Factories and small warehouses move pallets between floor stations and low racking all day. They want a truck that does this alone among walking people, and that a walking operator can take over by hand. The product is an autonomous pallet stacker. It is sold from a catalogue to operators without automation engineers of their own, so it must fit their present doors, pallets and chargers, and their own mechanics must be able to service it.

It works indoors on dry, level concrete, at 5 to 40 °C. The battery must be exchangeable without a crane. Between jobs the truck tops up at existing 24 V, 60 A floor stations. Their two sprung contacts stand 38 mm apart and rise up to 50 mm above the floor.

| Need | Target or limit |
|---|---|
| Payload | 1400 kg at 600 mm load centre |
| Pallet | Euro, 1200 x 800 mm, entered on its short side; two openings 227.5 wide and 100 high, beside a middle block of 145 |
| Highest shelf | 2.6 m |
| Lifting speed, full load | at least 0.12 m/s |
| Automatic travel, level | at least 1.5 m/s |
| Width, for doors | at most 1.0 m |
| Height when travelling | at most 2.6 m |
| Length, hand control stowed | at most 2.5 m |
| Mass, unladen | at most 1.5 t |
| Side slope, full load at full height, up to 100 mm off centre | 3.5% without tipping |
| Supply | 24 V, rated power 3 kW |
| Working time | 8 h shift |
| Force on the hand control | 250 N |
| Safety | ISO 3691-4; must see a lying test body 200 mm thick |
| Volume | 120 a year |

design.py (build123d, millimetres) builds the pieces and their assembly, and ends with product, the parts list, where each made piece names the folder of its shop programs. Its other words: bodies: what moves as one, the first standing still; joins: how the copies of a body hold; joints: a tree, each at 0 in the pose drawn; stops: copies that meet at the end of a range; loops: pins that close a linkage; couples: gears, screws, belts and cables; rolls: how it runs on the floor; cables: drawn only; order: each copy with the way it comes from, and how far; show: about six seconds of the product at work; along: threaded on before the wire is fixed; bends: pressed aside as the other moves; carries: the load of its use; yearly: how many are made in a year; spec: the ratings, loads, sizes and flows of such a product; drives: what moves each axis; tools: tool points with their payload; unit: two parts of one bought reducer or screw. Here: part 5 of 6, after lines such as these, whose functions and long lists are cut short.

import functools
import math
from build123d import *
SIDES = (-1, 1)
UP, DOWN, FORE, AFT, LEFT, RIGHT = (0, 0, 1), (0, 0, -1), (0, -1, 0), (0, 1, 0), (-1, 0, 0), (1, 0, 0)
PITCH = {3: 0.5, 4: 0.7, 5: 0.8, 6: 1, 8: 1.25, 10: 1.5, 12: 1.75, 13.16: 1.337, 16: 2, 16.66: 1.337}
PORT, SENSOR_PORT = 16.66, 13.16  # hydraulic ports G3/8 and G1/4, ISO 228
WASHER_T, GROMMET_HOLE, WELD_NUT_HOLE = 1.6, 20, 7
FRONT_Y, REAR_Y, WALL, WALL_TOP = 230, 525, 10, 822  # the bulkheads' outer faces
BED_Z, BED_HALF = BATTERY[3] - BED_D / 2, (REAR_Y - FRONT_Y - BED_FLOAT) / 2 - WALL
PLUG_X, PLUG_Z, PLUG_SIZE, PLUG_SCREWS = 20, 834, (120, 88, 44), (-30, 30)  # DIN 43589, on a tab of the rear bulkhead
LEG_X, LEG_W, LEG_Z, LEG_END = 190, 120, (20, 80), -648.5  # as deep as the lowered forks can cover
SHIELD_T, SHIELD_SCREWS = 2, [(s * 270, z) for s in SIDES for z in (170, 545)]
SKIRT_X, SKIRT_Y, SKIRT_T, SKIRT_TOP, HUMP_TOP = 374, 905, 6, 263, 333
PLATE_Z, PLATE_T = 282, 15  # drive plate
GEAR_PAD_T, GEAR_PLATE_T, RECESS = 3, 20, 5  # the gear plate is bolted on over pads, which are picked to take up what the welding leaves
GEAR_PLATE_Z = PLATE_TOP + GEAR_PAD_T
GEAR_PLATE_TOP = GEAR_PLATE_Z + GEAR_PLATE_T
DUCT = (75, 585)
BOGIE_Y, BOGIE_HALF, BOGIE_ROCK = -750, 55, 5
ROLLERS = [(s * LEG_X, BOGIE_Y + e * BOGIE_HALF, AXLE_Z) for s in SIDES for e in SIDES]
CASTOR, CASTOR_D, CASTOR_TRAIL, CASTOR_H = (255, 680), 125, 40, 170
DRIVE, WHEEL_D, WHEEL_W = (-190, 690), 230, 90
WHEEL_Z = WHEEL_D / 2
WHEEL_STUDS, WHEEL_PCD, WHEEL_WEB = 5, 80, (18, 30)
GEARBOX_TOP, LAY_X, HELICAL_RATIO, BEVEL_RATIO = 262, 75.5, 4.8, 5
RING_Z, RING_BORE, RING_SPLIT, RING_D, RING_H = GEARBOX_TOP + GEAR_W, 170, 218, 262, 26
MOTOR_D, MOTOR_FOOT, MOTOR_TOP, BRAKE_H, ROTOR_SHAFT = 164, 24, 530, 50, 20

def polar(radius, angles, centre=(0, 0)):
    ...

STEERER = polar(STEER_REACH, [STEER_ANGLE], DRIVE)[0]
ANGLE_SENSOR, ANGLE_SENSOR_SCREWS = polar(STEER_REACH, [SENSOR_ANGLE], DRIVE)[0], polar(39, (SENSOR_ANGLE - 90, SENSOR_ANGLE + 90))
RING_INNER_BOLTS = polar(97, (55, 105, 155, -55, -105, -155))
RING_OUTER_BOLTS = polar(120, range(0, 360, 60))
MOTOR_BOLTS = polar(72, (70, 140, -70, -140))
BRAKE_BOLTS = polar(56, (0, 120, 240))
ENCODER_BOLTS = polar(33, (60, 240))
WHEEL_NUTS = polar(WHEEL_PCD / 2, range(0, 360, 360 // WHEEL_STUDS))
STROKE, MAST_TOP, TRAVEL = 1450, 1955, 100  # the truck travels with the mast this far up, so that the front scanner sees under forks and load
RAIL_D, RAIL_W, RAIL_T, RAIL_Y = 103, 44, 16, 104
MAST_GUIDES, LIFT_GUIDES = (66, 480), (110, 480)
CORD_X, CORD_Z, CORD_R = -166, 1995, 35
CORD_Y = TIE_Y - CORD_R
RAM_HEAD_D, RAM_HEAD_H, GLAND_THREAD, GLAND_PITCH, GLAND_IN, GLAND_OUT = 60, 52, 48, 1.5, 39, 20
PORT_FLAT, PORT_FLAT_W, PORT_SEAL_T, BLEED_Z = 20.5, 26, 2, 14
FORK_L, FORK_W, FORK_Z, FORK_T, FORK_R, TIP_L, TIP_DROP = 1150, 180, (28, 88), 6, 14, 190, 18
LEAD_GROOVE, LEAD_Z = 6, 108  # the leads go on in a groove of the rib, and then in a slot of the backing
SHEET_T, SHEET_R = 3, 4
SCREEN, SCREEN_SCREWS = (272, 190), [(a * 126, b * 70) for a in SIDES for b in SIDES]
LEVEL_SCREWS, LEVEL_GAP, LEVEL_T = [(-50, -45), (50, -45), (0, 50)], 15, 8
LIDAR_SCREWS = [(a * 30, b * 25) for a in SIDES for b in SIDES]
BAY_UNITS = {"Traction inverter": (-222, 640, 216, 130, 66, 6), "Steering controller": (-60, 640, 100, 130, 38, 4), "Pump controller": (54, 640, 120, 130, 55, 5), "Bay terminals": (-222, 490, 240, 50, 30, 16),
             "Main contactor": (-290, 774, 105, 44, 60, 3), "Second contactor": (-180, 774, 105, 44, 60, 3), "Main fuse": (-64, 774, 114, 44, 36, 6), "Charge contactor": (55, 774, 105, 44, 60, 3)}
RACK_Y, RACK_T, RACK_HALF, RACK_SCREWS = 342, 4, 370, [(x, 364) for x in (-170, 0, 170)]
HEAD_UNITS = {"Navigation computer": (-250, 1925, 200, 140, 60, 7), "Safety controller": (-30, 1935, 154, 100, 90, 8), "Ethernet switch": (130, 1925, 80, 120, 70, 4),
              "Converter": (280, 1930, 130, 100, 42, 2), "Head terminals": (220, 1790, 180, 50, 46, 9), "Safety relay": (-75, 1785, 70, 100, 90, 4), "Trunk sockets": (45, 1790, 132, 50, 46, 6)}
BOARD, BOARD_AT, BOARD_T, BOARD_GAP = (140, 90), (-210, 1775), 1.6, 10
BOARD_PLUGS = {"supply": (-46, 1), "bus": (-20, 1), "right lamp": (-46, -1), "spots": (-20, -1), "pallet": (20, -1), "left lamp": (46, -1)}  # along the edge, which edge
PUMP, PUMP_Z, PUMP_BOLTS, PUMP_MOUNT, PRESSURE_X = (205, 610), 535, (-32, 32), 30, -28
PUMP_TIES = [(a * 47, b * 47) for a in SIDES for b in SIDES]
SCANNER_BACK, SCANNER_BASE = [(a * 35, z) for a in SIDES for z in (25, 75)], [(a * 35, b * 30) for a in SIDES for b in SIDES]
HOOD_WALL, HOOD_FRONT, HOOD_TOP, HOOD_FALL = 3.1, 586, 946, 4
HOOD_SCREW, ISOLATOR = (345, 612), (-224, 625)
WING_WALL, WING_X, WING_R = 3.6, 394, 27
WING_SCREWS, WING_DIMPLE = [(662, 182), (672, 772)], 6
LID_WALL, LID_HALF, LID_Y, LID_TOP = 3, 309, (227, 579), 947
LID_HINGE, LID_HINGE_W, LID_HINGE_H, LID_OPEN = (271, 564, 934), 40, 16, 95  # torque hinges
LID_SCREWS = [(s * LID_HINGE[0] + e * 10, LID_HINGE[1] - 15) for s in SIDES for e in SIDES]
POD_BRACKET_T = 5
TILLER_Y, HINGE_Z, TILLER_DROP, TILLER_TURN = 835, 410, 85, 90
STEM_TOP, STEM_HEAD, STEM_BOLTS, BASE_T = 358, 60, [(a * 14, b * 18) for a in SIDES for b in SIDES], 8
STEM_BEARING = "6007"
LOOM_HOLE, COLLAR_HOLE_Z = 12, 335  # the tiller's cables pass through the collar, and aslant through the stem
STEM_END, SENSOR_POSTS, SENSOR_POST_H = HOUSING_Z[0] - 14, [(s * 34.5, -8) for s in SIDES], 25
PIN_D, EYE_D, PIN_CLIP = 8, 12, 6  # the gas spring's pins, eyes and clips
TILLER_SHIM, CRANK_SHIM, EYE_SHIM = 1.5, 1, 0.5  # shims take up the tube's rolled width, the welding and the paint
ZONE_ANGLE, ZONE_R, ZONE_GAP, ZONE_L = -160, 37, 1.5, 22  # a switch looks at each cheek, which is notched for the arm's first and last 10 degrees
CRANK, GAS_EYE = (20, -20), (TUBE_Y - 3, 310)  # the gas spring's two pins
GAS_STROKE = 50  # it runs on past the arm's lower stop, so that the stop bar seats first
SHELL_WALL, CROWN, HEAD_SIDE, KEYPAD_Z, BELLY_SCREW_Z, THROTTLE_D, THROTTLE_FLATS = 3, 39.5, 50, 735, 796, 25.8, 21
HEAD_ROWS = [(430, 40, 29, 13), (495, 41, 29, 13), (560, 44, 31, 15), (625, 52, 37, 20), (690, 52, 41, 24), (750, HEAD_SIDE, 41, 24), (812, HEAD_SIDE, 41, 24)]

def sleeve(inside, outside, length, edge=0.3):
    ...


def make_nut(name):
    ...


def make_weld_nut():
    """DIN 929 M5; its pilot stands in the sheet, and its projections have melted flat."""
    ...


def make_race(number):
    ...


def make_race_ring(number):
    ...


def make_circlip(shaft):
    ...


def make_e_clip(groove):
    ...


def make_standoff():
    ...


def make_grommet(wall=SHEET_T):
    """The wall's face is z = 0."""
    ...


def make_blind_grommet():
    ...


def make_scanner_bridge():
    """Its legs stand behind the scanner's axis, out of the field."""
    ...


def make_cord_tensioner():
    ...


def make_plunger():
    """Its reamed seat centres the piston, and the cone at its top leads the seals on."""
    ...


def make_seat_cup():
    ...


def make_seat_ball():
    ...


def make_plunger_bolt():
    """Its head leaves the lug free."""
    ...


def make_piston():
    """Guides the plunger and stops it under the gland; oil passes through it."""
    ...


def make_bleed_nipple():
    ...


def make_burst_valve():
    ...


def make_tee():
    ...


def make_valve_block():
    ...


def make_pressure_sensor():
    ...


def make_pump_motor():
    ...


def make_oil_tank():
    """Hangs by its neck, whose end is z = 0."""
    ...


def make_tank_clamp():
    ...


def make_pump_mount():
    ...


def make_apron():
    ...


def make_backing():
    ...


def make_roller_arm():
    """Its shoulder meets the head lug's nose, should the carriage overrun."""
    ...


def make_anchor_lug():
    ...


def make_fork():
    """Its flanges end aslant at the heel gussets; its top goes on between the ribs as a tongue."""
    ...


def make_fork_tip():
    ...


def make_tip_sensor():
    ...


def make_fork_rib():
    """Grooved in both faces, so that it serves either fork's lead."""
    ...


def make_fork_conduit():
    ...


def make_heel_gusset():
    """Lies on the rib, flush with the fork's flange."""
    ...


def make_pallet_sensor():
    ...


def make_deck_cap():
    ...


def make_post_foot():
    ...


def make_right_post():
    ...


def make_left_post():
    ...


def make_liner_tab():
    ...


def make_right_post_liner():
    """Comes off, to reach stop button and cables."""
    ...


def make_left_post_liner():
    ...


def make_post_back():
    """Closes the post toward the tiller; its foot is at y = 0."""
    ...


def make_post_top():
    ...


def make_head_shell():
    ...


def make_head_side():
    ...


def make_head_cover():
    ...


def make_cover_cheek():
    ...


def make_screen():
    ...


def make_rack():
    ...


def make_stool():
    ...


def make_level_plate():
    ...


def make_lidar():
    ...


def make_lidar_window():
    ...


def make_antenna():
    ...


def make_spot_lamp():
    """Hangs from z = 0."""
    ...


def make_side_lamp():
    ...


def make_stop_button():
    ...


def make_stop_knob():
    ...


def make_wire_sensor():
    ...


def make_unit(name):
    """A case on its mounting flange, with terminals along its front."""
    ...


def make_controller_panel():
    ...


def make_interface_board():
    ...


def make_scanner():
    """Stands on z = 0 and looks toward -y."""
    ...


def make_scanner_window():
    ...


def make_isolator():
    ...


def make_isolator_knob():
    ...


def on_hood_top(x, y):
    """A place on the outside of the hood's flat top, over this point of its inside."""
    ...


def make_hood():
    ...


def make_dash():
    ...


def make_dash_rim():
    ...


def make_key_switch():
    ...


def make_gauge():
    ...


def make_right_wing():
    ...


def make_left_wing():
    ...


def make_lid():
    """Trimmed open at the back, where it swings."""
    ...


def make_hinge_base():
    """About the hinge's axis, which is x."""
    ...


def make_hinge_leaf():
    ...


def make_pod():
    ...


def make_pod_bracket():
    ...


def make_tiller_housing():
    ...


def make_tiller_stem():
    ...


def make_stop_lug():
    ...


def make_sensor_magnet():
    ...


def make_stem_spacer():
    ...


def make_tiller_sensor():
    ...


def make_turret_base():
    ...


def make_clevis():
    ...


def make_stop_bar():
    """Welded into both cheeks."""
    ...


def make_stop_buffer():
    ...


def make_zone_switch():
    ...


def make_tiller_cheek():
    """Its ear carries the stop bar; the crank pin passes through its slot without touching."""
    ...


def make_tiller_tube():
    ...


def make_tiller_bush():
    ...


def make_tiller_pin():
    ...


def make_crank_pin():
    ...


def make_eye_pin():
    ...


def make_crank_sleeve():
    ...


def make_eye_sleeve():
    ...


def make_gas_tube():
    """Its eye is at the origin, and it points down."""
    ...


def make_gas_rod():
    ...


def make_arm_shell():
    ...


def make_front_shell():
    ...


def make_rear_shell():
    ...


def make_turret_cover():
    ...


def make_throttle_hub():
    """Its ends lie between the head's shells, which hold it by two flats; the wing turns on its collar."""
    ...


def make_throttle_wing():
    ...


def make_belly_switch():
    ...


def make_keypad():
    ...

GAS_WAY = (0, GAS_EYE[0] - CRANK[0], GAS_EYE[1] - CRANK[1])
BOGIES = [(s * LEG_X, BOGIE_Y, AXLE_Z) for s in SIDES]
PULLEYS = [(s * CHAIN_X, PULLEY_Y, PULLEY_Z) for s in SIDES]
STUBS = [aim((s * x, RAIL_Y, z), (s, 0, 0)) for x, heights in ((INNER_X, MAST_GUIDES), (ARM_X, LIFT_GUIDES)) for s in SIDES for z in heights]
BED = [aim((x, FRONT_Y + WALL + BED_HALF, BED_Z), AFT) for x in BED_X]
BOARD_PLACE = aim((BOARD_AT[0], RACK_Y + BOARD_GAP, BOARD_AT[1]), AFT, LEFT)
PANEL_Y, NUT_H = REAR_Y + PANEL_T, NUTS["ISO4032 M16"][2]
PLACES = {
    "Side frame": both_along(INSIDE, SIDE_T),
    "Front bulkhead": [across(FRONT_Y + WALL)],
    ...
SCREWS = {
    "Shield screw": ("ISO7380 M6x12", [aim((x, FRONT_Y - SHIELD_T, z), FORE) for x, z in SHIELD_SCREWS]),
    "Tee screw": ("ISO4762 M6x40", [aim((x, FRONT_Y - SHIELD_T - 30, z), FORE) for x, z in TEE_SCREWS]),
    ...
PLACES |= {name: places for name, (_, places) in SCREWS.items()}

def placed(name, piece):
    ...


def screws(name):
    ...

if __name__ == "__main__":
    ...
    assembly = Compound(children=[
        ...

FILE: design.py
        *placed("Plunger", make_plunger()),  # Plunger
        *placed("Piston", make_piston()),  # Piston
        *placed("Seat cup", make_seat_cup()),  # Seat cup
        *placed("Seat ball", make_seat_ball()),  # Seat ball
        *placed("Plunger washer", sleeve(17, 30, 3, 0.05)),  # Plunger washer
        *placed("Plunger bolt", make_plunger_bolt()),  # Plunger bolt
        *placed("Bleed nipple", make_bleed_nipple()),  # Bleed nipple
        *placed("Port seal", sleeve(17.3, 23.8, PORT_SEAL_T, 0.1)),  # Port seal
        *placed("Burst valve", make_burst_valve()),  # Burst valve
        *placed("Tee", make_tee()),  # Tee
        *placed("Valve block", make_valve_block()),  # Valve block
        *placed("Pressure sensor", make_pressure_sensor()),  # Pressure sensor
        *placed("Pump motor", make_pump_motor()),  # Pump motor
        *placed("Oil tank", make_oil_tank()),  # Oil tank
        *placed("Tank clamp", make_tank_clamp()),  # Tank clamp
        *placed("Pump mount", make_pump_mount()),  # Pump mount
        *placed("Apron", make_apron()),  # Apron
        *placed("Backing", make_backing()),  # Backing
        *placed("Roller arm", make_roller_arm()),  # Roller arm
        *placed("Anchor lug", make_anchor_lug()),  # Anchor lug
        *placed("Cord tensioner", make_cord_tensioner()),  # Cord tensioner
        *placed("Fork", make_fork()),  # Fork
        *placed("Fork tip", make_fork_tip()),  # Fork tip
        *placed("Tip sensor", make_tip_sensor()),  # Tip sensor
        *placed("Tip nut", make_nut("ISO4035 M12x1")),  # Tip nut
        *placed("Fork rib", make_fork_rib()),  # Fork rib
        *placed("Fork conduit", make_fork_conduit()),  # Fork conduit
        *placed("Heel gusset", make_heel_gusset()),  # Heel gusset
        *placed("Pallet sensor", make_pallet_sensor()),  # Pallet sensor
        *placed("Deck cap", make_deck_cap()),  # Deck cap
        *placed("Post foot", make_post_foot()),  # Post foot
        *placed("Left post", make_left_post()),  # Left post
        *placed("Right post", make_right_post()),  # Right post
        *placed("Left post liner", make_left_post_liner()),  # Left post liner
        *placed("Right post liner", make_right_post_liner()),  # Right post liner
        *placed("Liner tab", make_liner_tab()),  # Liner tab

        *placed("Post back", make_post_back()),  # Post back
        *placed("Post plug", make_blind_grommet()),  # Post plug
        *placed("Post top", make_post_top()),  # Post top
        *placed("Head shell", make_head_shell()),  # Head shell
        *placed("Head side", make_head_side()),  # Head side
        *placed("Weld nut", make_weld_nut()),  # Weld nut
        *placed("Head cover", make_head_cover()),  # Head cover
        *placed("Cover cheek", make_cover_cheek()),  # Cover cheek
        *placed("Screen", make_screen()),  # Screen
        *placed("Rack", make_rack()),  # Rack
        *placed("Stool", make_stool()),  # Stool
        *placed("Level spacer", sleeve(6.6, 25, LEVEL_GAP)),  # Level spacer
        *placed("Level plate", make_level_plate()),  # Level plate
        *placed("Lidar", make_lidar()),  # Lidar
        *placed("Lidar window", make_lidar_window()),  # Lidar window
        *placed("Antenna", make_antenna()),  # Antenna
        *placed("Spot lamp", make_spot_lamp()),  # Spot lamp
        *placed("Stud nut", make_nut("ISO4035 M16x1.5")),  # Stud nut
        *placed("Side lamp", make_side_lamp()),  # Side lamp
        *placed("Stop button", make_stop_button()),  # Stop button
        *placed("Stop knob", make_stop_knob()),  # Stop knob
        *placed("Panel nut", make_nut("panel nut M22x1.5")),  # Panel nut
        *placed("Grommet", make_grommet()),  # Grommet
        *placed("Wire sensor", make_wire_sensor()),  # Wire sensor
        *placed("Controller panel", make_controller_panel()),  # Controller panel
        *placed("Traction inverter", make_unit("Traction inverter")),  # Traction inverter
        *placed("Steering controller", make_unit("Steering controller")),  # Steering controller
        *placed("Pump controller", make_unit("Pump controller")),  # Pump controller
        *placed("Bay terminals", make_unit("Bay terminals")),  # Bay terminals
        *placed("Main fuse", make_unit("Main fuse")),  # Main fuse
        *placed("Main contactor", make_unit("Main contactor")),  # Main contactor
        *placed("Second contactor", make_unit("Second contactor")),  # Second contactor
        *placed("Charge contactor", make_unit("Charge contactor")),  # Charge contactor
        *placed("Navigation computer", make_unit("Navigation computer")),  # Navigation computer
        *placed("Safety controller", make_unit("Safety controller")),  # Safety controller
        *placed("Safety relay", make_unit("Safety relay")),  # Safety relay
        *placed("Trunk sockets", make_unit("Trunk sockets")),  # Trunk sockets
        *placed("Ethernet switch", make_unit("Ethernet switch")),  # Ethernet switch
        *placed("Converter", make_unit("Converter")),  # Converter
        *placed("Head terminals", make_unit("Head terminals")),  # Head terminals
        *placed("Interface board", make_interface_board()),  # Interface board
        *placed("Standoff", make_standoff()),  # Standoff
        *placed("Scanner bridge", make_scanner_bridge()),  # Scanner bridge
        *placed("Scanner", make_scanner()),  # Scanner
        *placed("Scanner window", make_scanner_window()),  # Scanner window
        *placed("Isolator", make_isolator()),  # Isolator
        *placed("Isolator knob", make_isolator_knob()),  # Isolator knob
        *placed("Hood", make_hood()),  # Hood
        *placed("Dash", make_dash()),  # Dash
        *placed("Dash rim", make_dash_rim()),  # Dash rim
        *placed("Dash washer", sleeve(4.3, 9, 0.8, 0.05)),  # Dash washer
        *placed("Dash nut", make_nut("ISO4032 M4")),  # Dash nut
        *placed("Key switch", make_key_switch()),  # Key switch
        *placed("Gauge", make_gauge()),  # Gauge
        *placed("Left wing", make_left_wing()),  # Left wing
        *placed("Right wing", make_right_wing()),  # Right wing
        *placed("Wing spacer", sleeve(6.4, 16, WING_X - WING_DIMPLE - SKIRT_X)),  # Wing spacer
        *placed("Lid", make_lid()),  # Lid
        *placed("Hinge base", make_hinge_base()),  # Hinge base
        *placed("Hinge leaf", make_hinge_leaf()),  # Hinge leaf
        *placed("Cover washer", sleeve(6.4, 12, WASHER_T, 0.05)),  # Cover washer
        *placed("Pod", make_pod()),  # Pod
        *placed("Pod bracket", make_pod_bracket()),  # Pod bracket
        *placed("Pod grommet", make_grommet(SKIRT_T + POD_BRACKET_T)),  # Pod grommet
        *placed("Tiller housing", make_tiller_housing()),  # Tiller housing
        *placed("Stem bearing inner", make_race(STEM_BEARING)),  # Stem bearing inner
        *placed("Stem bearing outer", make_race_ring(STEM_BEARING)),  # Stem bearing outer
        *placed("Tiller stem", make_tiller_stem()),  # Tiller stem
        *placed("Stem spacer", make_stem_spacer()),  # Stem spacer
        *placed("Stem circlip", make_circlip(35)),  # Stem circlip
        *placed("Stop lug", make_stop_lug()),  # Stop lug
        *placed("Sensor magnet", make_sensor_magnet()),  # Sensor magnet
        *placed("Sensor post", sleeve(5.3, 10, SENSOR_POST_H)),  # Sensor post
        *placed("Tiller sensor", make_tiller_sensor()),  # Tiller sensor
        *placed("Turret base", make_turret_base()),  # Turret base
        *placed("Clevis", make_clevis()),  # Clevis
        *placed("Zone switch", make_zone_switch()),  # Zone switch
        *placed("Zone nut", make_nut("ISO4035 M8x1")),  # Zone nut
        *placed("Crank pin", make_crank_pin()),  # Crank pin
        *placed("Crank shim", sleeve(PIN_D, 14, CRANK_SHIM, 0.05)),  # Crank shim
        *placed("Crank clip", make_e_clip(PIN_CLIP)),  # Crank clip
        *placed("Tiller pin", make_tiller_pin()),  # Tiller pin
        *placed("Tiller shim", sleeve(12, 18, TILLER_SHIM, 0.05)),  # Tiller shim
        *placed("Tiller clip", make_e_clip(9)),  # Tiller clip
        *placed("Stop buffer", make_stop_buffer()),  # Stop buffer
        *placed("Turret cover", make_turret_cover()),  # Turret cover
        *placed("Tiller cheek", make_tiller_cheek()),  # Tiller cheek
        *placed("Stop bar", make_stop_bar()),  # Stop bar
        *placed("Tiller bush", make_tiller_bush()),  # Tiller bush
        *placed("Tiller tube", make_tiller_tube()),  # Tiller tube
        *placed("Eye pin", make_eye_pin()),  # Eye pin
        *placed("Eye shim", sleeve(PIN_D, 14, EYE_SHIM, 0.05)),  # Eye shim
        *placed("Eye clip", make_e_clip(PIN_CLIP)),  # Eye clip
        *placed("Crank sleeve", make_crank_sleeve()),  # Crank sleeve
        *placed("Eye sleeve", make_eye_sleeve()),  # Eye sleeve
        *placed("Gas tube", make_gas_tube()),  # Gas tube
        *placed("Gas rod", make_gas_rod()),  # Gas rod
        *placed("Arm shell", make_arm_shell()),  # Arm shell
        *placed("Front shell", make_front_shell()),  # Front shell
        *placed("Rear shell", make_rear_shell()),  # Rear shell
        *placed("Throttle hub", make_throttle_hub()),  # Throttle hub
        *placed("Throttle wing", make_throttle_wing()),  # Throttle wing
        *placed("Belly switch", make_belly_switch()),  # Belly switch
        *placed("Keypad", make_keypad()),  # Keypad
        *screws("Shield screw"),  # Shield screw
        *screws("Tee screw"),  # Tee screw
        *screws("Bumper screw"),  # Bumper screw
        *screws("Flank screw"),  # Flank screw
        *screws("Bed screw"),  # Bed screw
        *screws("Lock switch screw"),  # Lock switch screw
        *screws("Plug screw"),  # Plug screw
        *screws("Contact screw"),  # Contact screw
        *screws("Socket screw"),  # Socket screw
        *screws("Horn screw"),  # Horn screw
        *screws("Home screw"),  # Home screw
        *screws("Castor bolt"),  # Castor bolt
        *screws("Ring bolt"),  # Ring bolt
        *screws("Slewing bolt"),  # Slewing bolt
        *screws("Gear plate bolt"),  # Gear plate bolt
        *screws("Motor bolt"),  # Motor bolt
        *screws("Brake bolt"),  # Brake bolt
        *screws("Encoder screw"),  # Encoder screw
        *screws("Gearmotor bolt"),  # Gearmotor bolt
        *screws("Steering sensor screw"),  # Steering sensor screw
        *screws("Shoe bolt"),  # Shoe bolt
        *screws("Tie bolt"),  # Tie bolt
        *screws("Collar screw"),  # Collar screw
        *screws("Stiffener screw"),  # Stiffener screw
        *screws("Doubler screw"),  # Doubler screw
        *screws("Guard screw"),  # Guard screw
        *screws("Switch screw"),  # Switch screw
        *screws("Clamp screw"),  # Clamp screw
        *screws("Cord screw"),  # Cord screw
        *screws("Keeper screw"),  # Keeper screw
        *screws("Tensioner screw"),  # Tensioner screw
        *screws("Stop screw"),  # Stop screw
        *screws("Pad screw"),  # Pad screw
        *screws("Pad lock screw"),  # Pad lock screw
        *screws("Piston bolt"),  # Piston bolt
        *screws("Pump bolt"),  # Pump bolt
        *screws("Pump tie"),  # Pump tie
        *screws("Pallet sensor screw"),  # Pallet sensor screw
        *screws("Portal bolt"),  # Portal bolt
        *screws("Liner screw"),  # Liner screw
        *screws("Head bolt"),  # Head bolt
        *screws("Cover screw"),  # Cover screw
        *screws("Screen screw"),  # Screen screw
        *screws("Rack screw"),  # Rack screw
        *screws("Stool screw"),  # Stool screw
        *screws("Level screw"),  # Level screw
        *screws("Lidar screw"),  # Lidar screw
        *screws("Lamp screw"),  # Lamp screw
        *screws("Wire sensor screw"),  # Wire sensor screw
        *screws("Panel screw"),  # Panel screw
        *screws("Bay unit screw"),  # Bay unit screw
        *screws("Head unit screw"),  # Head unit screw
        *screws("Board screw"),  # Board screw
        *screws("Bridge screw"),  # Bridge screw
        *screws("Front scanner screw"),  # Front scanner screw
        *screws("Rear scanner screw"),  # Rear scanner screw
        *screws("Hood screw"),  # Hood screw
        *screws("Dash screw"),  # Dash screw
        *screws("Wing screw"),  # Wing screw
        *screws("Hinge screw"),  # Hinge screw
        *screws("Lid screw"),  # Lid screw
        *screws("Pod screw"),  # Pod screw
        *screws("Housing bolt"),  # Housing bolt
        *screws("Tiller sensor screw"),  # Tiller sensor screw
        *screws("Stem bolt"),  # Stem bolt
        *screws("Turret screw"),  # Turret screw
        *screws("Tube screw"),  # Tube screw
        *screws("Grip screw"),  # Grip screw
        *screws("Belly screw"),  # Belly screw
        *screws("Keypad screw"),  # Keypad screw
    ])


# ---------------------------------------------------------------- the product

def of(*names):
    """All copies of these pieces; (name, 1, 2) picks some."""
    return [f"{n}-{k + 1}" if isinstance(n, str) else f"{n[0]}-{n[k + 1]}" for n in names for k in range(len(PLACES[n]) if isinstance(n, str) else len(n) - 1)]


def joined(how, *pairs):
    """Joins each copy of the one piece to the copy of the other that lies on its side."""
    lists = [(of(a), of(b)) for a, b in pairs]
    return [[a[k * len(a) // n], b[k * len(b) // n], how] for a, b in lists for n in [max(len(a), len(b))] for k in range(n)]


def put(name, way=None, travel=300):
    """Steps that bring these copies in: from one way, from "out" or "in" across the truck, or each along its own z."""
    ways = {}
    for copy in of(name):
        piece, _, k = copy.rpartition("-")
        side = 1 if int(k) > len(PLACES[piece]) / 2 else -1
        heading = Plane(PLACES[piece][int(k) - 1]).z_dir if way is None else {"out": (side, 0, 0), "in": (-side, 0, 0)}.get(way, way)
        ways.setdefault(tuple(round(v, 5) + 0.0 for v in heading), []).append(copy)
    return [{"put": copies, "from": list(heading), "travel": travel} for heading, copies in ways.items()]


def fit(*names):
    """Screws go in along their own axes."""
    return [step for name in names for step in put(name, None, float(SCREWS[name if isinstance(name, str) else name[0]][0].rpartition("x")[2]) + 2)]


def whole(*names, way=UP, travel=300):
    """The parts of one bought unit, or the first piece of a group."""
    return [{"put": of(*names), "from": list(way), "travel": travel}]


def guide_rollers(*numbers):
    return [step for k in numbers for step in whole(("Guide race", k), ("Guide roller", k), way=Plane(STUBS[k - 1]).z_dir, travel=40)]


def aside(group, steps, way, travel):
    return [{"group": group, "steps": steps}, {"put": ["@" + group], "from": list(way), "travel": travel}]


def female(d, points, way, depth, pitch=None):
    return [{"male": False, "d": d, "pitch": pitch or PITCH[d], "from": list(p), "to": list(Vector(p) + Vector(way) * depth)} for p in points]


def male(d, points, way, length, pitch=None):
    return [{**thread, "male": True} for thread in female(d, points, way, length, pitch)]


def at_height(points, z):
    return [(x, y, z) for x, y in points]


def bought(name, grams, finish, material="steel", **more):
    return {"bought": name, "grams": grams, "finish": finish, "material": material, **more}


S355, S235, C45 = "structural steel S355", "mild steel S235", "steel C45"
BLUE, GREY, BLACK, ZINC = "#1f4fd0 paint", "#454d53 paint", "black plastic", "zinc steel"
MADE = [
    (S355, BLUE, ["Side frame", "Front bulkhead", "Rear bulkhead", "Battery floor", "Front guide", "Rear guide", "Battery stop", "Leg", "Leg cheek", "Mast foot", "Leg tie", "Cross beam", "Ledge", "Drive plate", "Castor post", "Castor pad",
                  "Turret collar", "Stop arc", "Bogie link"]),
    (S235, BLUE, ["Scanner shelf", "Skirt", "Cover bracket", "Hinge bracket"]),
    ("high-strength steel 550 MPa", GREY, ["Left outer rail", "Right outer rail", "Inner rail"]),
    (S355, GREY, ["Shoe", "Collar", "Lower tie", "Upper tie", "Lifting eye", "Mast stiffener", "Doubler", "Switch plate", "Head beam", "Head lug", "Sill", "Pulley cheek", "Cord bracket",
                  "Stub pin", "Cylinder base", "Barrel", "Cylinder head", "Apron", "Backing", "Roller arm", "Anchor lug", "Fork", "Fork rib", "Heel gusset", "Tie gusset", "Head rib", "Head gusset", "Chain keeper", "Guard strip"]),
    (S235, GREY, ["Shield", "Bumper", "Bumper lug", "Sensor guard", "Collar strap", "Fork tip", "Deck cap", "Post foot", "Left post", "Right post", "Left post liner", "Right post liner", "Post back", "Post top", "Head shell", "Head side",
                  "Head cover", "Cover cheek", "Stool", "Dash", "Dash rim", "Pod bracket", "Scanner bridge", "Fork conduit", "Liner tab"]),
    (S355, "#1c1d1f paint", ["Turret base", "Stop lug", "Clevis", "Tiller cheek", "Stop bar", "Tiller tube"]),
    (S235, ZINC, ["Rack", "Stop block", "Castor shim", "Tie shim"]),
    (S355, ZINC, ["Battery lock", "Gear plate"]),
    (C45, ZINC, ["Bogie pin", "Roller axle", "Pulley pin", "Tiller pin", "Tiller stem"]),
    ("cast iron", "blackened steel", ["Gland"]),
    (C45, "blackened steel", ["Ring gear", "Chain pulley"]),
    ("alloy steel 42CrMo4", "blackened steel", ["Steering pinion"]),
    ("hardened shaft steel", "blackened steel", ["Crank pin", "Eye pin"]),
    ("free-cutting steel 11SMnPb30", ZINC, ["Roller spacer", "Pulley spacer", "Stem spacer", "Cord bush"]),
    ("hardened shaft steel", "chrome", ["Plunger"]),
    ("phosphor bronze", "bronze", ["Piston", "Side pad", "Bogie washer", "Tiller bush", "Crank sleeve", "Eye sleeve"]),
    ("aluminium 6061-T6", "aluminium", ["Tiller housing", "Controller panel", "Level plate"]),
    ("acetal (POM)", BLACK, ["Cord pulley"]),
    ("PC", "clear", ["Mast guard"]),
    ("ABS", "#3a3d41 plastic", ["Hood", "Pod"]),
    ("ABS", "#85878c plastic", ["Lid"]),
    ("ABS", "#1f4fd0 plastic", ["Left wing", "Right wing"]),
    ("PA6-GF30", BLACK, ["Turret cover", "Arm shell", "Front shell", "Rear shell"]),
    ("FR4", "green", ["Interface board"]),
]
GEARBOX, TRACTION_MOTOR = "helical-bevel drive gearbox 24:1, with taper roller hub bearings and lip seal", "three-phase traction motor 24 V 2.3 kW"
GEARMOTOR, SLEWING = "brushless servo motor 24 V 300 W with multiturn encoder, geared 50:1", "sealed four-point slewing bearing 170 x 262 x 28"
BRAKE, CASTOR_UNIT, POWER_PACK = "spring-applied brake 24 V 30 W 12 N m, size 10", "swivel castor 125 x 50, polyurethane, 600 kg", "hydraulic power pack 24 V 3 kW, 8 L/min, relief 210 bar, 4.5 L tank"
LIDAR, SCANNER, E_STOP = "navigation lidar 360 deg, 24 V 10 W", "safety laser scanner 24 V 8 W", "emergency stop switch 22 mm, two break contacts"
THROTTLE, MAST_ROLLER = "butterfly throttle switch 24 V, self-centring", "sealed mast roller 35 x 70.7 x 27, crowned, on cylindrical rollers, C0 51 kN"
ISOLATOR_UNIT, GAS_SPRING = "control isolator switch 24 V 32 A", f"gas spring 10/22, stroke {GAS_STROKE}, 1100 N, oil-damped as it runs out, eyes reamed 12 H7"
BED_ROLLER, LID_HINGE_UNIT, BATTERY_PLUG = "conveyor roller 40 x 250 on ball bearings, 160 kg", f"torque hinge 40 wide, 1.5 N m, opens {LID_OPEN} deg", "battery connector DIN 43589, 320 A, with handle"
PULLEY_BEARING, BALL_SEAT = "sealed ball bearing 6305, 25 x 62 x 17, C0 11.6 kN", "spherical washer and conical seat DIN 6319 for M16"
STEM_BALLS, STEERING_ENCODER = "sealed ball bearing 6007, 35 x 62 x 14, C0 10.2 kN", "absolute multiturn safety encoder 58 mm, 24 V 2 W, two channels, with measuring gear of 18 teeth"
BOUGHT = {
    "Battery": bought("lead traction battery 24 V 250 Ah in a steel tray", 215000, "#7d8286 paint"),
    "Bed axle": bought(BED_ROLLER, 400, ZINC, threads=[thread for s in SIDES for thread in female(8, [(0, 0, s * BED_HALF)], (0, 0, -s), 14)]), "Bed roller": bought(BED_ROLLER, 600, ZINC),
    "Battery plug": bought(BATTERY_PLUG, 600, BLACK, "PA6"), "Plug handle": bought(BATTERY_PLUG, 550, BLACK, "PA6"),
    "Charge contacts": bought("charging contact plate 24 V 75 A, two poles", 650, BLACK, "PA6"),
    "Hood socket": bought("keyed socket with plug, eight poles, 24 V 25 A", 60, BLACK, "PA6"),
    "Horn": bought("disc horn 24 V 2 A, 105 dB", 210, "#1c1d1f paint"),
    "Home switch": bought("inductive safety switch 24 V, range 15 mm", 150, BLACK, "PA6"),
    "Lock switch": bought("inductive safety switch 24 V, range 5 mm, safely off from 7.5 mm", 60, BLACK, "PA6"),
    "Bed bolt": bought("shoulder screw ISO 7379, 10 x 16, M8", 23, "blackened steel", threads=male(8, [(0, 0, 0)], DOWN, 13)),
    "Hinge base": bought(LID_HINGE_UNIT, 70, ZINC, "zinc"),
    "Hinge leaf": bought(LID_HINGE_UNIT, 50, ZINC, "zinc", threads=female(6, [(x - LID_HINGE[0], y - LID_HINGE[1], LID_TOP - LID_HINGE[2]) for x, y in LID_SCREWS[2:]], DOWN, 5.8)),
    "Flank sensor": bought("solid-state safety scanner 24 V 3 W, 180 deg, field 2 m, two safe outputs", 120, BLACK, "PC"),
    **{name: bought(f"spring clip, circlip DIN 471 {d}", grams, "blackened steel", "spring steel", flexible=True) for name, d, grams in
       (("Bogie circlip", 20, 1.3), ("Axle circlip", 20, 1.3), ("Pinion circlip", 20, 1.3), ("Pulley circlip", 25, 1.9), ("Stem circlip", 35, 4), ("Guide circlip", 35, 4))},
    "Load roller": bought("polyurethane load roller 85 x 84 on a steel core", 1500, "#e8b48c plastic"),
    **{f"Roller bearing {ring}": {"bought": "BEARING 6204"} for ring in ("inner", "outer")},
    "Stem bearing inner": bought(STEM_BALLS, 65, "steel", "bearing steel 100Cr6"), "Stem bearing outer": bought(STEM_BALLS, 90, "steel", "bearing steel 100Cr6"),
    "Pulley bearing inner": bought(PULLEY_BEARING, 70, "steel", "bearing steel 100Cr6"), "Pulley bearing outer": bought(PULLEY_BEARING, 160, "steel", "bearing steel 100Cr6"),
    "Castor plate": bought(CASTOR_UNIT, 1100, ZINC), "Castor fork": bought(CASTOR_UNIT, 1500, ZINC), "Castor wheel": bought(CASTOR_UNIT, 1700, "#d99a5b plastic"),
    "Gearbox case": bought(GEARBOX, 14000, "#2a2c2e paint", "cast iron", threads=female(8, at_height(RING_INNER_BOLTS, GEARBOX_TOP), DOWN, 17) + female(6, at_height(MOTOR_BOLTS, GEARBOX_TOP), DOWN, 15)),
    "Gearbox pinion": bought(GEARBOX, 70, "steel"), "Gearbox layshaft": bought(GEARBOX, 1600, "steel"),
    "Gearbox output": bought(GEARBOX, 4400, "steel", threads=male(12, at_height(WHEEL_NUTS, 2), UP, WHEEL_WEB[1] - 2)),
    "Drive wheel": bought("polyurethane drive wheel 230 x 90, five holes", 9500, "#d99a5b plastic"),
    "Wheel nut": {"bought": "ISO4032 M12"}, "Gear plate pad": bought("ground washer 13 x 30 x 3, graded in steps of 0.1", 13, "blackened steel"),
    "Slewing inner": bought(SLEWING, 2700, "steel"), "Slewing outer": bought(SLEWING, 2800, "steel", threads=female(8, at_height(RING_OUTER_BOLTS, GEAR_PLATE_Z + RECESS - RING_Z), DOWN, RING_H)),
    "Traction stator": bought(TRACTION_MOTOR, 17000, "aluminium", threads=female(6, at_height(BRAKE_BOLTS, MOTOR_TOP - GEARBOX_TOP), DOWN, 13)), "Traction rotor": bought(TRACTION_MOTOR, 8500, "steel"),
    "Brake": bought(BRAKE, 2500, ZINC, threads=female(4, at_height(ENCODER_BOLTS, BRAKE_H), DOWN, 10)), "Brake disc": bought(BRAKE, 200, "blackened steel"),
    "Traction encoder": bought("two-channel safety encoder 58 mm, 24 V 1 W", 250, BLACK, "aluminium"),
    "Steering motor": bought(GEARMOTOR, 4600, "#1c1d1f paint"), "Steering shaft": bought(GEARMOTOR, 380, "steel"),
    "Steering sensor": bought(STEERING_ENCODER, 380, BLACK, "aluminium"), "Sensor gear": bought(STEERING_ENCODER, 200, "steel"),
    "Reference switch": bought("inductive height reference switch 24 V, range 6 mm", 110, BLACK, "PA6"),
    "Cord clamp": bought("cable clamp for 8 mm", 10, BLACK, "PA6"), "Cord tensioner": bought("sprung cable clamp for 8 mm, 40 N over 40 mm", 60, BLACK, "PA6"),
    "Chain anchor": bought("leaf chain anchor M16, for a chain of 15.875 pitch, 4 x 4, 58 kN", 310, ZINC, threads=male(16, [(0, 0, 0)], DOWN, 110)),
    "Anchor lock nut": {"bought": "ISO4032 M16"}, "Anchor nut": {"bought": "ISO4032 M16"}, "Anchor jam nut": {"bought": "ISO4035 M16"},
    "Guide race": bought(MAST_ROLLER, 130, "steel"), "Guide roller": bought(MAST_ROLLER, 370, "steel"),
    "Barrel liner": bought("rubber clamp liner for a tube of 50, 4.5 x 30", 28, "black rubber", "rubber NBR"), "Guard washer": bought("large washer ISO 7093 M6", 2.8, ZINC),
    "Stop buffer": bought("rubber buffer 16 x 6 with M5 stud", 4, "black rubber", "rubber NR", threads=male(5, [(0, 0, 0)], DOWN, 6)),
    "Gland ring": {"bought": "ORING 40x2", "material": "rubber NBR"},
    "Rod seal": bought("rod seal 35 x 43 x 6", 3, "black rubber", "rubber NBR"), "Wiper": bought("wiper ring 35 x 41 x 4", 2, "black rubber", "rubber NBR"),
    "Burst valve": bought("hose burst valve G3/8 with cone fitting", 90, ZINC, threads=male(PORT, [(0, 0, 0)], DOWN, 12)),
    "Port seal": bought("bonded seal G3/8, steel and NBR", 3, ZINC),
    "Bleed nipple": bought("bleed nipple M6 x 1, taper thread DIN 158", 4, ZINC, threads=male(6, [(0, 0, 0)], DOWN, 7)),
    **{name: bought(f"shim ring DIN 988 {size}", grams, "steel") for name, size, grams in
       (("Tiller shim", "12 x 18 x 1.5", 1.7), ("Crank shim", "8 x 14 x 1", 0.8), ("Eye shim", "8 x 14 x 0.5", 0.4), ("Bogie shim", "20 x 28 x 1", 2.4), ("Axle shim", "20 x 28 x 0.5", 1.2), ("Pulley shim", "25 x 35 x 0.5", 1.8))},
    "Seat cup": bought(BALL_SEAT, 17, "blackened steel"), "Seat ball": bought(BALL_SEAT, 13, "blackened steel"), "Plunger washer": {"bought": "ISO7089 M16"},
    "Plunger bolt": bought("shoulder screw ISO 7379, 16 x 40, M12", 110, "blackened steel", threads=male(12, [(0, 0, 0)], DOWN, 18)),
    "Pressure sensor": bought("pressure sensor G1/4, 250 bar, 24 V", 70, "chrome", threads=male(SENSOR_PORT, [(0, 0, 0)], DOWN, 12)),
    "Tee": bought("hydraulic tee block G3/8 with flow limiter", 480, ZINC),
    "Valve block": bought(POWER_PACK, 4500, "aluminium", "aluminium", threads=female(10, [(x, -55, 0) for x in PUMP_BOLTS], AFT, 22) + female(SENSOR_PORT, [(PRESSURE_X, 55, 0)], FORE, 14)
                          + female(6, at_height(PUMP_TIES, 35), DOWN, 18)),
    "Pump motor": bought(POWER_PACK, 10500, "#1c1d1f paint"), "Oil tank": bought(POWER_PACK, 4800, "white plastic", "HDPE"), "Tank clamp": bought("worm drive hose clip DIN 3017, 100 to 120", 60, ZINC, flexible=True),
    "Pump mount": bought("damping bush 11 x 36 x 30", 60, "black rubber", "PA6"),
    "Pallet sensor": bought("photoelectric pallet sensor 24 V 1 W", 50, BLACK, "ABS"),
    "Tip sensor": bought("photoelectric sensor M12, 24 V 1 W", 25, "chrome", "brass", threads=male(12, [(0, 0, 0)], DOWN, 45, 1)), "Tip nut": {"bought": "ISO4035 M12x1"},
    "Screen": bought("touch panel 10 inch, 24 V 12 W", 1300, "#b9bec4 plastic", "aluminium", threads=female(4, at_height(SCREEN_SCREWS, 0), UP, 8)),
    "Level spacer": bought("levelling element for M6, 25 x 15, sets 4 mm", 45, ZINC), "Wing spacer": bought("spacer 6.4 x 16 x 14", 6, "aluminium", "aluminium"),
    "Sensor post": bought("spacer 5.3 x 10 x 25", 11, ZINC),
    "Lidar": bought(LIDAR, 750, "#2a2c2e paint", "aluminium", threads=female(5, at_height(LIDAR_SCREWS, 0), UP, 10)), "Lidar window": bought(LIDAR, 60, "#c8101e plastic", "acrylic"),
    "Antenna": bought("WLAN antenna with M16 stud", 180, "#3a3d41 plastic", "ASA", threads=male(16, [(0, 0, 0)], DOWN, 14, 1.5)),
    "Spot lamp": bought("blue spot lamp 24 V 10 W", 700, "#3b2f2f paint", "aluminium", threads=male(16, [(0, 0, 0)], UP, 14, 1.5)),
    "Stud nut": {"bought": "ISO4035 M16x1.5"}, "Weld nut": bought("hexagon weld nut DIN 929 M5", 2, "steel", "mild steel S235", threads=female(5, [(0, 0, -0.7)], UP, 4.7)),
    "Side lamp": bought("direction lamp 24 V 2 W", 40, BLACK, "PC"),
    "Stop button": bought(E_STOP, 60, "#f2c200 plastic", "PA6", threads=male(22, [(0, 0, 0)], DOWN, 28, 1.5)), "Stop knob": bought(E_STOP, 15, "#d8261c plastic", "PA6"),
    "Panel nut": bought("panel nut M22x1.5", 4, BLACK, "PA6", threads=female(22, [(0, 0, 0)], UP, 7, 1.5)),
    **{name: bought(f"grommet for a hole of 20 in a wall of {wall}", 3, "black rubber", "rubber EPDM") for name, wall in (("Grommet", SHEET_T), ("Shield grommet", SHIELD_T + WALL), ("Bulkhead grommet", WALL), ("Pod grommet", SKIRT_T + POD_BRACKET_T), ("Collar grommet", 5))},
    "Post plug": bought("blind grommet for a hole of 20 in a wall of 3", 3, "black rubber", "rubber EPDM"),
    "Wire sensor": bought("two-channel absolute draw-wire encoder 2 m, 24 V 1 W", 220, BLACK, "aluminium"),
    "Traction inverter": bought("AC motor controller 24 V 250 A, CAN", 2600, "#2a2c2e plastic", "aluminium"),
    "Steering controller": bought("steering controller 24 V 40 A, CAN", 700, "#2a2c2e plastic", "aluminium"),
    "Pump controller": bought("pump and valve controller 24 V 250 A, CAN", 1100, "#2a2c2e plastic", "aluminium"),
    "Main fuse": bought("fuse block 24 V with fuses of 250 A, 80 A, 40 A and 20 A", 340, "white plastic", "PA6"),
    **{name: bought("contactor 24 V 350 A with mirror contact and coil suppressor", 850, BLACK, "PA6") for name in ("Main contactor", "Second contactor")},
    "Charge contactor": bought("contactor 24 V 100 A with coil suppressor", 400, BLACK, "PA6"),
    "Navigation computer": bought("navigation computer 24 V 35 W with WLAN and CAN", 1900, "aluminium", "aluminium"),
    "Safety controller": bought("safety controller 24 V 8 W", 600, "#f2c200 plastic", "PC"),
    "Safety relay": bought("safety relay 24 V, force-guided paths of 6 A, one instant and three delayed up to 3 s, with feedback contact", 350, "#f2c200 plastic", "PC"),
    "Trunk sockets": bought("block of six keyed plugs and sockets, 24 V 20 A", 200, "#85878c plastic", "PA6"),
    "Ethernet switch": bought("Ethernet switch, five ports, 24 V 4 W", 300, "#7d8286 paint", "aluminium"),
    "Converter": bought("converter 24 V to 24 V 200 W, common minus", 650, "aluminium", "aluminium"),
    **{name: bought("fused terminal block 24 V 10 A with keyed plugs", 250, "#85878c plastic", "PA6") for name in ("Bay terminals", "Head terminals")},
    "Standoff": bought("hexagon standoff M3 x 10, male and female", 2, "brass", "brass", threads=male(3, [(0, 0, 0)], DOWN, 5) + female(3, [(0, 0, BOARD_GAP)], DOWN, 7)),
    "Scanner": bought(SCANNER, 1150, "#f2c200 paint", "aluminium", threads=female(5, at_height(SCANNER_BASE, 0), UP, 12) + female(5, [(x, 50, z) for x, z in SCANNER_BACK], FORE, 12)),
    "Scanner window": bought(SCANNER, 50, BLACK, "PC"),
    "Isolator": bought(ISOLATOR_UNIT, 180, BLACK, "PA6", threads=male(22, [(0, 0, 12)], DOWN, 12 + HOOD_WALL, 1.5) + female(12, [(0, 0, 12)], DOWN, 14)),
    "Isolator knob": bought(ISOLATOR_UNIT, 30, "#d8261c plastic", "PA6", threads=male(12, [(0, 0, 12)], DOWN, 11)),
    "Key switch": bought("key switch 24 V", 50, BLACK, "PA6", threads=male(16, [(0, 0, 0)], DOWN, 24, 1.5)),
    "Gauge": bought("battery and hour meter 24 V", 60, "#c9d3d8 plastic", "PC", threads=male(16, [(0, 0, 0)], DOWN, 24, 1.5)),
    "Dash washer": {"bought": "ISO7089 M4"}, "Dash nut": {"bought": "ISO4032 M4"}, "Cover washer": {"bought": "ISO7089 M6"},
    "Zone switch": bought("inductive switch M8, 24 V, range 2 mm", 12, "chrome", "brass", threads=male(8, [(0, 0, 0)], DOWN, ZONE_L, 1)), "Zone nut": {"bought": "ISO4035 M8x1"},
    **{name: {"bought": f"DIN6799 {PIN_CLIP}"} for name in ("Crank clip", "Eye clip")},
    "Sensor magnet": bought("diametral magnet 12 x 3", 2.5, "chrome"), "Tiller clip": {"bought": "DIN6799 9"},
    "Tiller sensor": bought("contactless angle sensor 24 V, two channels", 60, BLACK, "PA6"),
    "Gas tube": bought(GAS_SPRING, 240, "#1c1d1f paint"), "Gas rod": bought(GAS_SPRING, 140, "chrome"),
    "Throttle hub": bought(THROTTLE, 15, BLACK, "PA6"), "Throttle wing": bought(THROTTLE, 35, "#d8452c plastic", "PA6"),
    "Belly switch": bought("belly reversing switch 24 V", 90, "#d8452c plastic", "PA6", threads=female(4, [(0, SHELL_WALL - CROWN, BELLY_SCREW_Z - HEAD_ROWS[-1][0])], AFT, 12)),
    "Keypad": bought("tiller keypad 24 V: lift, lower, horn, creep", 50, "#3a3d41 plastic", "PA6"),
    **{name: {"bought": size} for name, (size, _) in SCREWS.items()},
}
PIECES = {name: {"folder": name.lower().replace(" ", "_"), "material": material, "finish": finish} for material, finish, names in MADE for name in names} | BOUGHT
PIECES["Gland"]["threads"] = male(GLAND_THREAD, [(0, 0, -3)], DOWN, 15, GLAND_PITCH)
PIECES["Cylinder head"]["threads"] = female(GLAND_THREAD, [(0, 0, RAM_HEAD_H)], DOWN, 18, GLAND_PITCH)

PAD_SCREWS = ("Pad screw", "Pad lock screw")
GUIDES = ("Stub pin", "Guide race", "Guide circlip", "Side pad", *PAD_SCREWS)
ANCHORS = ("Chain anchor", "Anchor lock nut", "Anchor nut", "Anchor jam nut")
BODIES = {
    "frame": of("Front bulkhead"),
    "mast": of("Inner rail", "Head beam", "Head rib", "Head lug", "Head gusset", "Sill", "Pulley cheek", "Chain keeper", "Pulley pin", "Pulley spacer", "Pulley shim", "Pulley circlip", "Pulley bearing inner", "Cord bracket", "Cord bush", "Cord pulley", "Cord screw",
               "Keeper screw", *[(n, 1, 2, 3, 4) for n in GUIDES], "Stop block", "Stop screw", "Plunger", "Piston", "Piston bolt", "Seat cup", "Seat ball", "Plunger washer", "Plunger bolt"),
    "carriage": of("Apron", "Backing", "Roller arm", "Anchor lug", "Fork", "Fork tip", "Tip sensor", "Tip nut", "Fork rib", "Fork conduit", "Heel gusset", "Pallet sensor", "Pallet sensor screw", "Cord tensioner", "Tensioner screw",
                   *[(n, 5, 6, 7, 8) for n in GUIDES], *[(n, 3, 4) for n in ANCHORS]),
    **{f"pulley {k}": of(("Chain pulley", k), ("Pulley bearing outer", 2 * k - 1, 2 * k)) for k in (1, 2)},
    **{f"guide {k}": of(("Guide roller", k)) for k in range(1, len(STUBS) + 1)},
    "drive unit": of("Gearbox case", "Ring gear", "Slewing inner", "Ring bolt", "Traction stator", "Motor bolt", "Brake", "Brake bolt", "Traction encoder", "Encoder screw"),
    "drive wheel": of("Gearbox output", "Drive wheel", "Wheel nut"),
    "layshaft": of("Gearbox layshaft"),
    "rotor": of("Traction rotor", "Gearbox pinion", "Brake disc"),
    "pinion": of("Steering shaft", "Steering pinion", "Pinion circlip"),
    "sensor gear": of("Sensor gear"),
    "castor fork": of("Castor fork"),
    "castor wheel": of("Castor wheel"),
    **{f"bogie {k}": of(*[(n, 2 * k - 1, 2 * k) for n in ("Bogie link", "Roller axle")], *[(n, *range(4 * k - 3, 4 * k + 1)) for n in ("Roller spacer", "Axle shim", "Axle circlip", "Roller bearing inner")]) for k in (1, 2)},
    **{f"roller {k}": of(("Load roller", k), ("Roller bearing outer", 2 * k - 1, 2 * k)) for k in (1, 2, 3, 4)},
    "turret": of("Tiller stem", "Stem spacer", "Stem bearing inner", "Stem circlip", "Sensor magnet", "Stop lug", "Turret base", "Stem bolt", "Clevis", "Zone switch", "Zone nut", "Crank pin", "Crank shim", "Crank clip",
                 "Tiller pin", "Tiller shim", "Tiller clip", "Stop buffer", "Turret cover", "Turret screw"),
    "tiller": of("Tiller tube", "Tiller cheek", "Stop bar", "Tiller bush", "Eye pin", "Eye shim", "Eye clip", "Arm shell", "Front shell", "Rear shell", "Tube screw", "Grip screw", "Throttle hub", "Belly switch", "Belly screw", "Keypad", "Keypad screw"),
    **{f"throttle {k}": of(("Throttle wing", k)) for k in (1, 2)},
    "gas tube": of("Gas tube", "Eye sleeve"),
    "gas rod": of("Gas rod", "Crank sleeve"),
    "lid": of("Lid", "Hinge leaf", "Lid screw", ("Cover washer", 1, 2, 3, 4)),
    **{f"bed {k}": of(("Bed roller", k)) for k in range(1, len(BED) + 1)},
}

# Welds are MAG fillets, stitched on sheet; the cylinders' bases and the forks' flanges are welded in a groove, stub pins and stop bar plug welded, and the weld nuts projection welded.
# The toes of mast feet and leg tie are ground to run out into the legs.
# Screws in the drive unit, the cylinders, the mast and the tiller go in with threadlocker.
JOINS = [
    *joined("weld", ("Leg", "Front bulkhead"), ("Leg", "Rear bulkhead"), ("Leg cheek", "Leg"), ("Mast foot", "Leg"), ("Mast foot", "Front bulkhead"), ("Mast foot", "Side frame"), ("Leg tie", "Leg"), ("Leg tie", "Front bulkhead"),
            ("Scanner shelf", "Leg"), ("Cross beam", "Front bulkhead"),
            ("Battery floor", "Front bulkhead"), ("Battery floor", "Rear bulkhead"), ("Side frame", "Front bulkhead"), ("Side frame", "Rear bulkhead"), ("Ledge", "Side frame"), ("Drive plate", "Rear bulkhead"),
            ("Skirt", "Rear bulkhead"), ("Skirt", "Drive plate"), ("Castor post", "Drive plate"), ("Castor pad", "Castor post"), ("Cover bracket", "Skirt"), ("Hinge bracket", "Rear bulkhead"),
            ("Front guide", "Front bulkhead"), ("Rear guide", "Rear bulkhead"), ("Battery stop", ("Front guide", 1)), ("Battery stop", ("Rear guide", 1)), ("Battery stop", ("Side frame", 2)),
            *[(piece, f"{side} outer rail") for k, side in ((1, "Left"), (2, "Right")) for piece in (("Shoe", k), ("Collar", k), ("Tie gusset", k), ("Mast stiffener", k), ("Doubler", k))],
            ("Tie gusset", "Lower tie"), ("Collar", "Upper tie"), ("Guard strip", "Lower tie"), ("Guard strip", "Upper tie"), ("Lifting eye", "Upper tie"), ("Head rib", "Head beam"), ("Pulley cheek", "Head rib"), (("Pulley cheek", 1, 4), "Head lug"), ("Chain keeper", "Pulley cheek"),
            ("Switch plate", "Right outer rail"), ("Head lug", "Inner rail"), ("Head lug", "Head beam"), ("Sill", "Inner rail"), ("Pulley cheek", "Head beam"), ("Cord bracket", "Head beam"),
            ("Head gusset", "Inner rail"), ("Head gusset", "Head lug"), ("Head gusset", "Head rib"),
            (("Stub pin", 1, 2, 3, 4), "Inner rail"), (("Stub pin", 5, 6, 7, 8), "Roller arm"), ("Cylinder base", "Barrel"), ("Cylinder head", "Barrel"),
            ("Backing", "Apron"), ("Roller arm", "Backing"), ("Roller arm", "Apron"), ("Anchor lug", "Roller arm"), ("Anchor lug", "Backing"), ("Fork tip", "Fork"), ("Fork rib", "Fork"),
            *[(piece, plate) for piece in ("Fork", "Fork rib", "Heel gusset") for plate in ("Apron", "Backing")], ("Heel gusset", "Fork rib"), ("Heel gusset", "Fork"), ("Fork conduit", "Fork"), ("Dash rim", "Dash"),
            *[pair for k, side in ((1, "Left"), (2, "Right")) for pair in ((f"{side} post", ("Post foot", k)), (f"{side} post", ("Post top", k)), (("Post back", k), f"{side} post"),
                                                                             (("Liner tab", *range(6 * k - 5, 6 * k, 2)), f"{side} post"), (("Liner tab", *range(6 * k - 4, 6 * k + 1, 2)), ("Post back", k)))],
            ("Head side", "Head shell"), (("Weld nut", 1, 2, 3, 4, 5, 6), "Head shell"), (("Weld nut", 7, 8), "Head side"), ("Cover cheek", "Head cover"), ("Turret collar", "Drive plate"), ("Stop arc", "Turret collar"), ("Stop lug", "Turret base"), ("Clevis", "Turret base"), ("Tiller cheek", "Tiller tube"),
            ("Stop bar", "Tiller cheek"), ("Bumper lug", "Bumper")),
    *joined("press", ("Roller bearing outer", "Load roller"), ("Pulley bearing outer", "Chain pulley"), ("Stem bearing outer", "Tiller housing"),
            ("Crank sleeve", "Gas rod"), ("Eye sleeve", "Gas tube"), ("Tiller bush", "Tiller cheek")),
    *joined("rests", ("Battery lock", ("Front guide", 1)), ("Battery lock", ("Rear guide", 1))),
    *joined("glue", ("Sensor magnet", "Tiller stem")),
    *joined("clamp", ("Bogie circlip", "Bogie pin"), ("Axle circlip", "Roller axle"), ("Pulley circlip", "Pulley pin"), ("Guide circlip", "Stub pin"), ("Pinion circlip", "Steering shaft"), ("Stem circlip", "Tiller stem"),
            ("Tank clamp", "Oil tank"), ("Barrel liner", "Barrel")),
]


def hinge(name, on, moves, at, axis, **more):
    return {"name": name, "type": "hinge", "on": on, "moves": moves, "at": list(at), "axis": list(axis), **more}


def on_arm(y, z):
    return [0, TILLER_Y + y, HINGE_Z + z]

JOINTS = [
    {"name": "mast", "type": "slide", "on": "frame", "moves": "mast", "at": [0, RAIL_Y, MAST_GUIDES[1]], "axis": UP, "range": [0, STROKE]},
    {"name": "lift", "type": "slide", "on": "mast", "moves": "carriage", "at": [0, RAIL_Y, LIFT_GUIDES[0]], "axis": UP, "range": [0, STROKE]},
    *[hinge(f"pulley {k}", "mast", f"pulley {k}", p, RIGHT) for k, p in enumerate(PULLEYS, 1)],
    *[hinge(f"guide {k}", "mast" if k <= 4 else "carriage", f"guide {k}", at.position, RIGHT) for k, at in enumerate(PLACES["Guide roller"], 1)],
    hinge("steering", "frame", "drive unit", (*DRIVE, RING_Z), UP, range=[-90, 90]),
    hinge("traction", "drive unit", "drive wheel", (*DRIVE, WHEEL_Z), RIGHT),
    hinge("layshaft", "drive unit", "layshaft", (DRIVE[0] + LAY_X, DRIVE[1], 210), UP),
    hinge("rotor", "drive unit", "rotor", (*DRIVE, GEARBOX_TOP), UP),
    hinge("pinion", "frame", "pinion", (*STEERER, GEAR_PLATE_TOP), UP),
    hinge("sensor gear", "frame", "sensor gear", (*ANGLE_SENSOR, GEAR_PLATE_TOP), UP),
    hinge("castor swivel", "frame", "castor fork", (*CASTOR, CASTOR_H - 20), UP),
    hinge("castor wheel", "castor fork", "castor wheel", PLACES["Castor wheel"][0].position, RIGHT),
    *[hinge(f"bogie {k}", "frame", f"bogie {k}", p, RIGHT, range=[-BOGIE_ROCK, BOGIE_ROCK]) for k, p in enumerate(BOGIES, 1)],
    *[hinge(f"roller {k}", f"bogie {(k + 1) // 2}", f"roller {k}", p, RIGHT) for k, p in enumerate(ROLLERS, 1)],
    hinge("tiller turn", "frame", "turret", (0, TILLER_Y, PLATE_Z), UP, range=[-TILLER_TURN, TILLER_TURN], after={"tiller": 45}),
    hinge("tiller", "turret", "tiller", on_arm(0, 0), LEFT, range=[0, TILLER_DROP], holds_by="hand"),
    *[hinge(f"throttle {k}", "tiller", f"throttle {k}", at.position, RIGHT, range=[-30, 30], holds_by="hand") for k, at in enumerate(PLACES["Throttle hub"], 1)],
    hinge("gas eye", "tiller", "gas tube", on_arm(*GAS_EYE), RIGHT),
    {"name": "gas spring", "type": "slide", "on": "gas tube", "moves": "gas rod", "at": on_arm(*CRANK), "axis": list(Vector(GAS_WAY).normalized()), "range": [-1, GAS_STROKE - 1]},
    hinge("lid", "frame", "lid", (0, *LID_HINGE[1:]), LEFT, range=[0, LID_OPEN], holds_by=["Hinge base-1", "Hinge leaf-1"]),
    *[hinge(f"bed {k}", "frame", f"bed {k}", at.position, AFT) for k, at in enumerate(BED, 1)],
]


def cable(d, finish, *corners):
    """Runs through corners (x, y, z) of the frame, or (x, y, z, body), and rounds each at three diameters and a half."""
    points = [Vector(*corner[:3]) for corner in corners]
    ways = [(b - a).normalized() for a, b in zip(points, points[1:])]
    legs = [(b - a).length * (0.98 if k in (0, len(ways) - 1) else 0.49) for k, (a, b) in enumerate(zip(points, points[1:]))]
    through = [(0, points[0], ways[0])]
    for k in range(1, len(ways)):
        cut = min(3.5 * d * max(math.tan(math.radians(ways[k - 1].get_angle(ways[k])) / 2), 0.3), legs[k - 1], legs[k])
        through += [(k, points[k] - ways[k - 1] * cut, ways[k - 1]), (k, points[k] + ways[k] * cut, ways[k])]
    through.append((-1, points[-1], ways[-1]))
    return {"d": d, "finish": finish, "through": [[(*corners[k], "frame")[3], [round(v, 1) for v in p], [round(v, 3) for v in way]] for k, p, way in through]}


def slung(d, finish, x, start, pulley, radius, end):
    """Rises from the outer mast behind a pulley of the inner mast, and hangs down in front of it to the carriage."""
    y, z = pulley
    over = [["mast", [x, y + radius * math.cos(a), z + radius * math.sin(a)], [0, -math.sin(a), math.cos(a)]] for a in (k * math.pi / 4 for k in range(5))]
    return {"d": d, "finish": finish, "through": [*start, *over, *end]}


def leaves(unit, k, out=25):
    """The two corners by which a lead leaves a unit's terminal, counted from the left."""
    x, z, wide, high, deep, count = (BAY_UNITS | HEAD_UNITS)[unit]
    x, y, z = x + wide * ((k - 0.5) / count - 0.5), (PANEL_Y if unit in BAY_UNITS else RACK_Y) + deep, z + high / 2 - 18
    return [(x, y, z), (x, y + out, z)]


def enters(unit, k, out=25):
    return leaves(unit, k, out)[::-1]


def leaves_board(plug, out=25):
    x, edge = BOARD_PLUGS[plug]
    return [tuple((BOARD_PLACE * Pos(x, edge * (BOARD[1] / 2 + reach), BOARD_T + 5)).position) for reach in (-2, out)]


def off(place, *heights):
    """Points on the z axis of a place."""
    return [tuple((place * Pos(0, 0, z)).position) for z in heights]


def on(body, *points):
    return [(*p, body) for p in points]


def to_duct(k, lane):
    """From the bay's terminals along the bulkhead, and down through the drive plate."""
    x, y = polar(24, [20 + 35 * lane], DUCT)[0]
    start = leaves("Bay terminals", k)
    return [*start, (start[1][0], 560, 420), (start[1][0] + 20, 545, 385 - 8 * lane), (30, 545, 385 - 8 * lane), (x, y, 385 - 8 * lane), (x, y, PLATE_Z - 18 - 8 * lane)]


def up_post(s, y):
    return [(s * 350, 550, 875), (s * 350, y, 875), (s * 350, y, 1730)]


def into_turret(side):
    """Through the collar, once round the stem in a loose spiral that takes up the turn, and up through the stem."""
    z, x = COLLAR_HOLE_Z + 4.2 * side, 4.2 * side
    spiral = [(*polar(r, [a], (0, TILLER_Y))[0], z + 2) for r, a in ((50, -45), (51, 0), (50, 45), (48, 90), (46, 135), (44, 180), (43, 225))]
    return [*leaves("Bay terminals", 7), (-240, 555, 420), (-220, 540, z + 7), (15, 540, z + 7), (15, 720, z), (0, TILLER_Y - 80, z), (0, TILLER_Y - 46, z), *spiral[:4],
            *on("turret", *spiral[4:], (x - 8, TILLER_Y - 43, 333), (x, TILLER_Y - 33, 336), (x, TILLER_Y + 3, STEM_TOP + 2))]


RED, DARK, GREEN, ORANGE = "red rubber", "black rubber", "#2fb5a3 rubber", "orange rubber"
FUSE, MAIN, SECOND, CHARGE = "Main fuse", "Main contactor", "Second contactor", "Charge contactor"
INVERTER, STEER, LIFT, BAY = "Traction inverter", "Steering controller", "Pump controller", "Bay terminals"
COMPUTER, SAFETY, RELAY, SWITCHER, CONVERTER, HEAD, SOCKETS = "Navigation computer", "Safety controller", "Safety relay", "Ethernet switch", "Converter", "Head terminals", "Trunk sockets"
ISOLATOR_STUDS = [on_hood_top(*ISOLATOR) * Pos(s * 16, 0, 0) for s in SIDES]
GROMMETS, ANCHOR_TOP = PLACES["Grommet"], NUT_H + 31
CORD_D, CORD_FRONT, PIPE_Y = 8, CORD_Y - CORD_R, FRONT_Y - SHIELD_T - 15  # the cord is a mast cable, made for a radius of four diameters
MAIN_D, PLUG_Y, PLUG_ENDS = 13, REAR_Y - WALL - PLUG_SIZE[2] / 2, (PLUG_X - PLUG_SIZE[0] / 2, PLUG_X + PLUG_SIZE[0] / 2 + 100)
SOCKET_Y, GROOVE_X = REAR_Y + 30, LEG_X - FORK_W / 2 + FORK_T + LEAD_GROOVE / 2
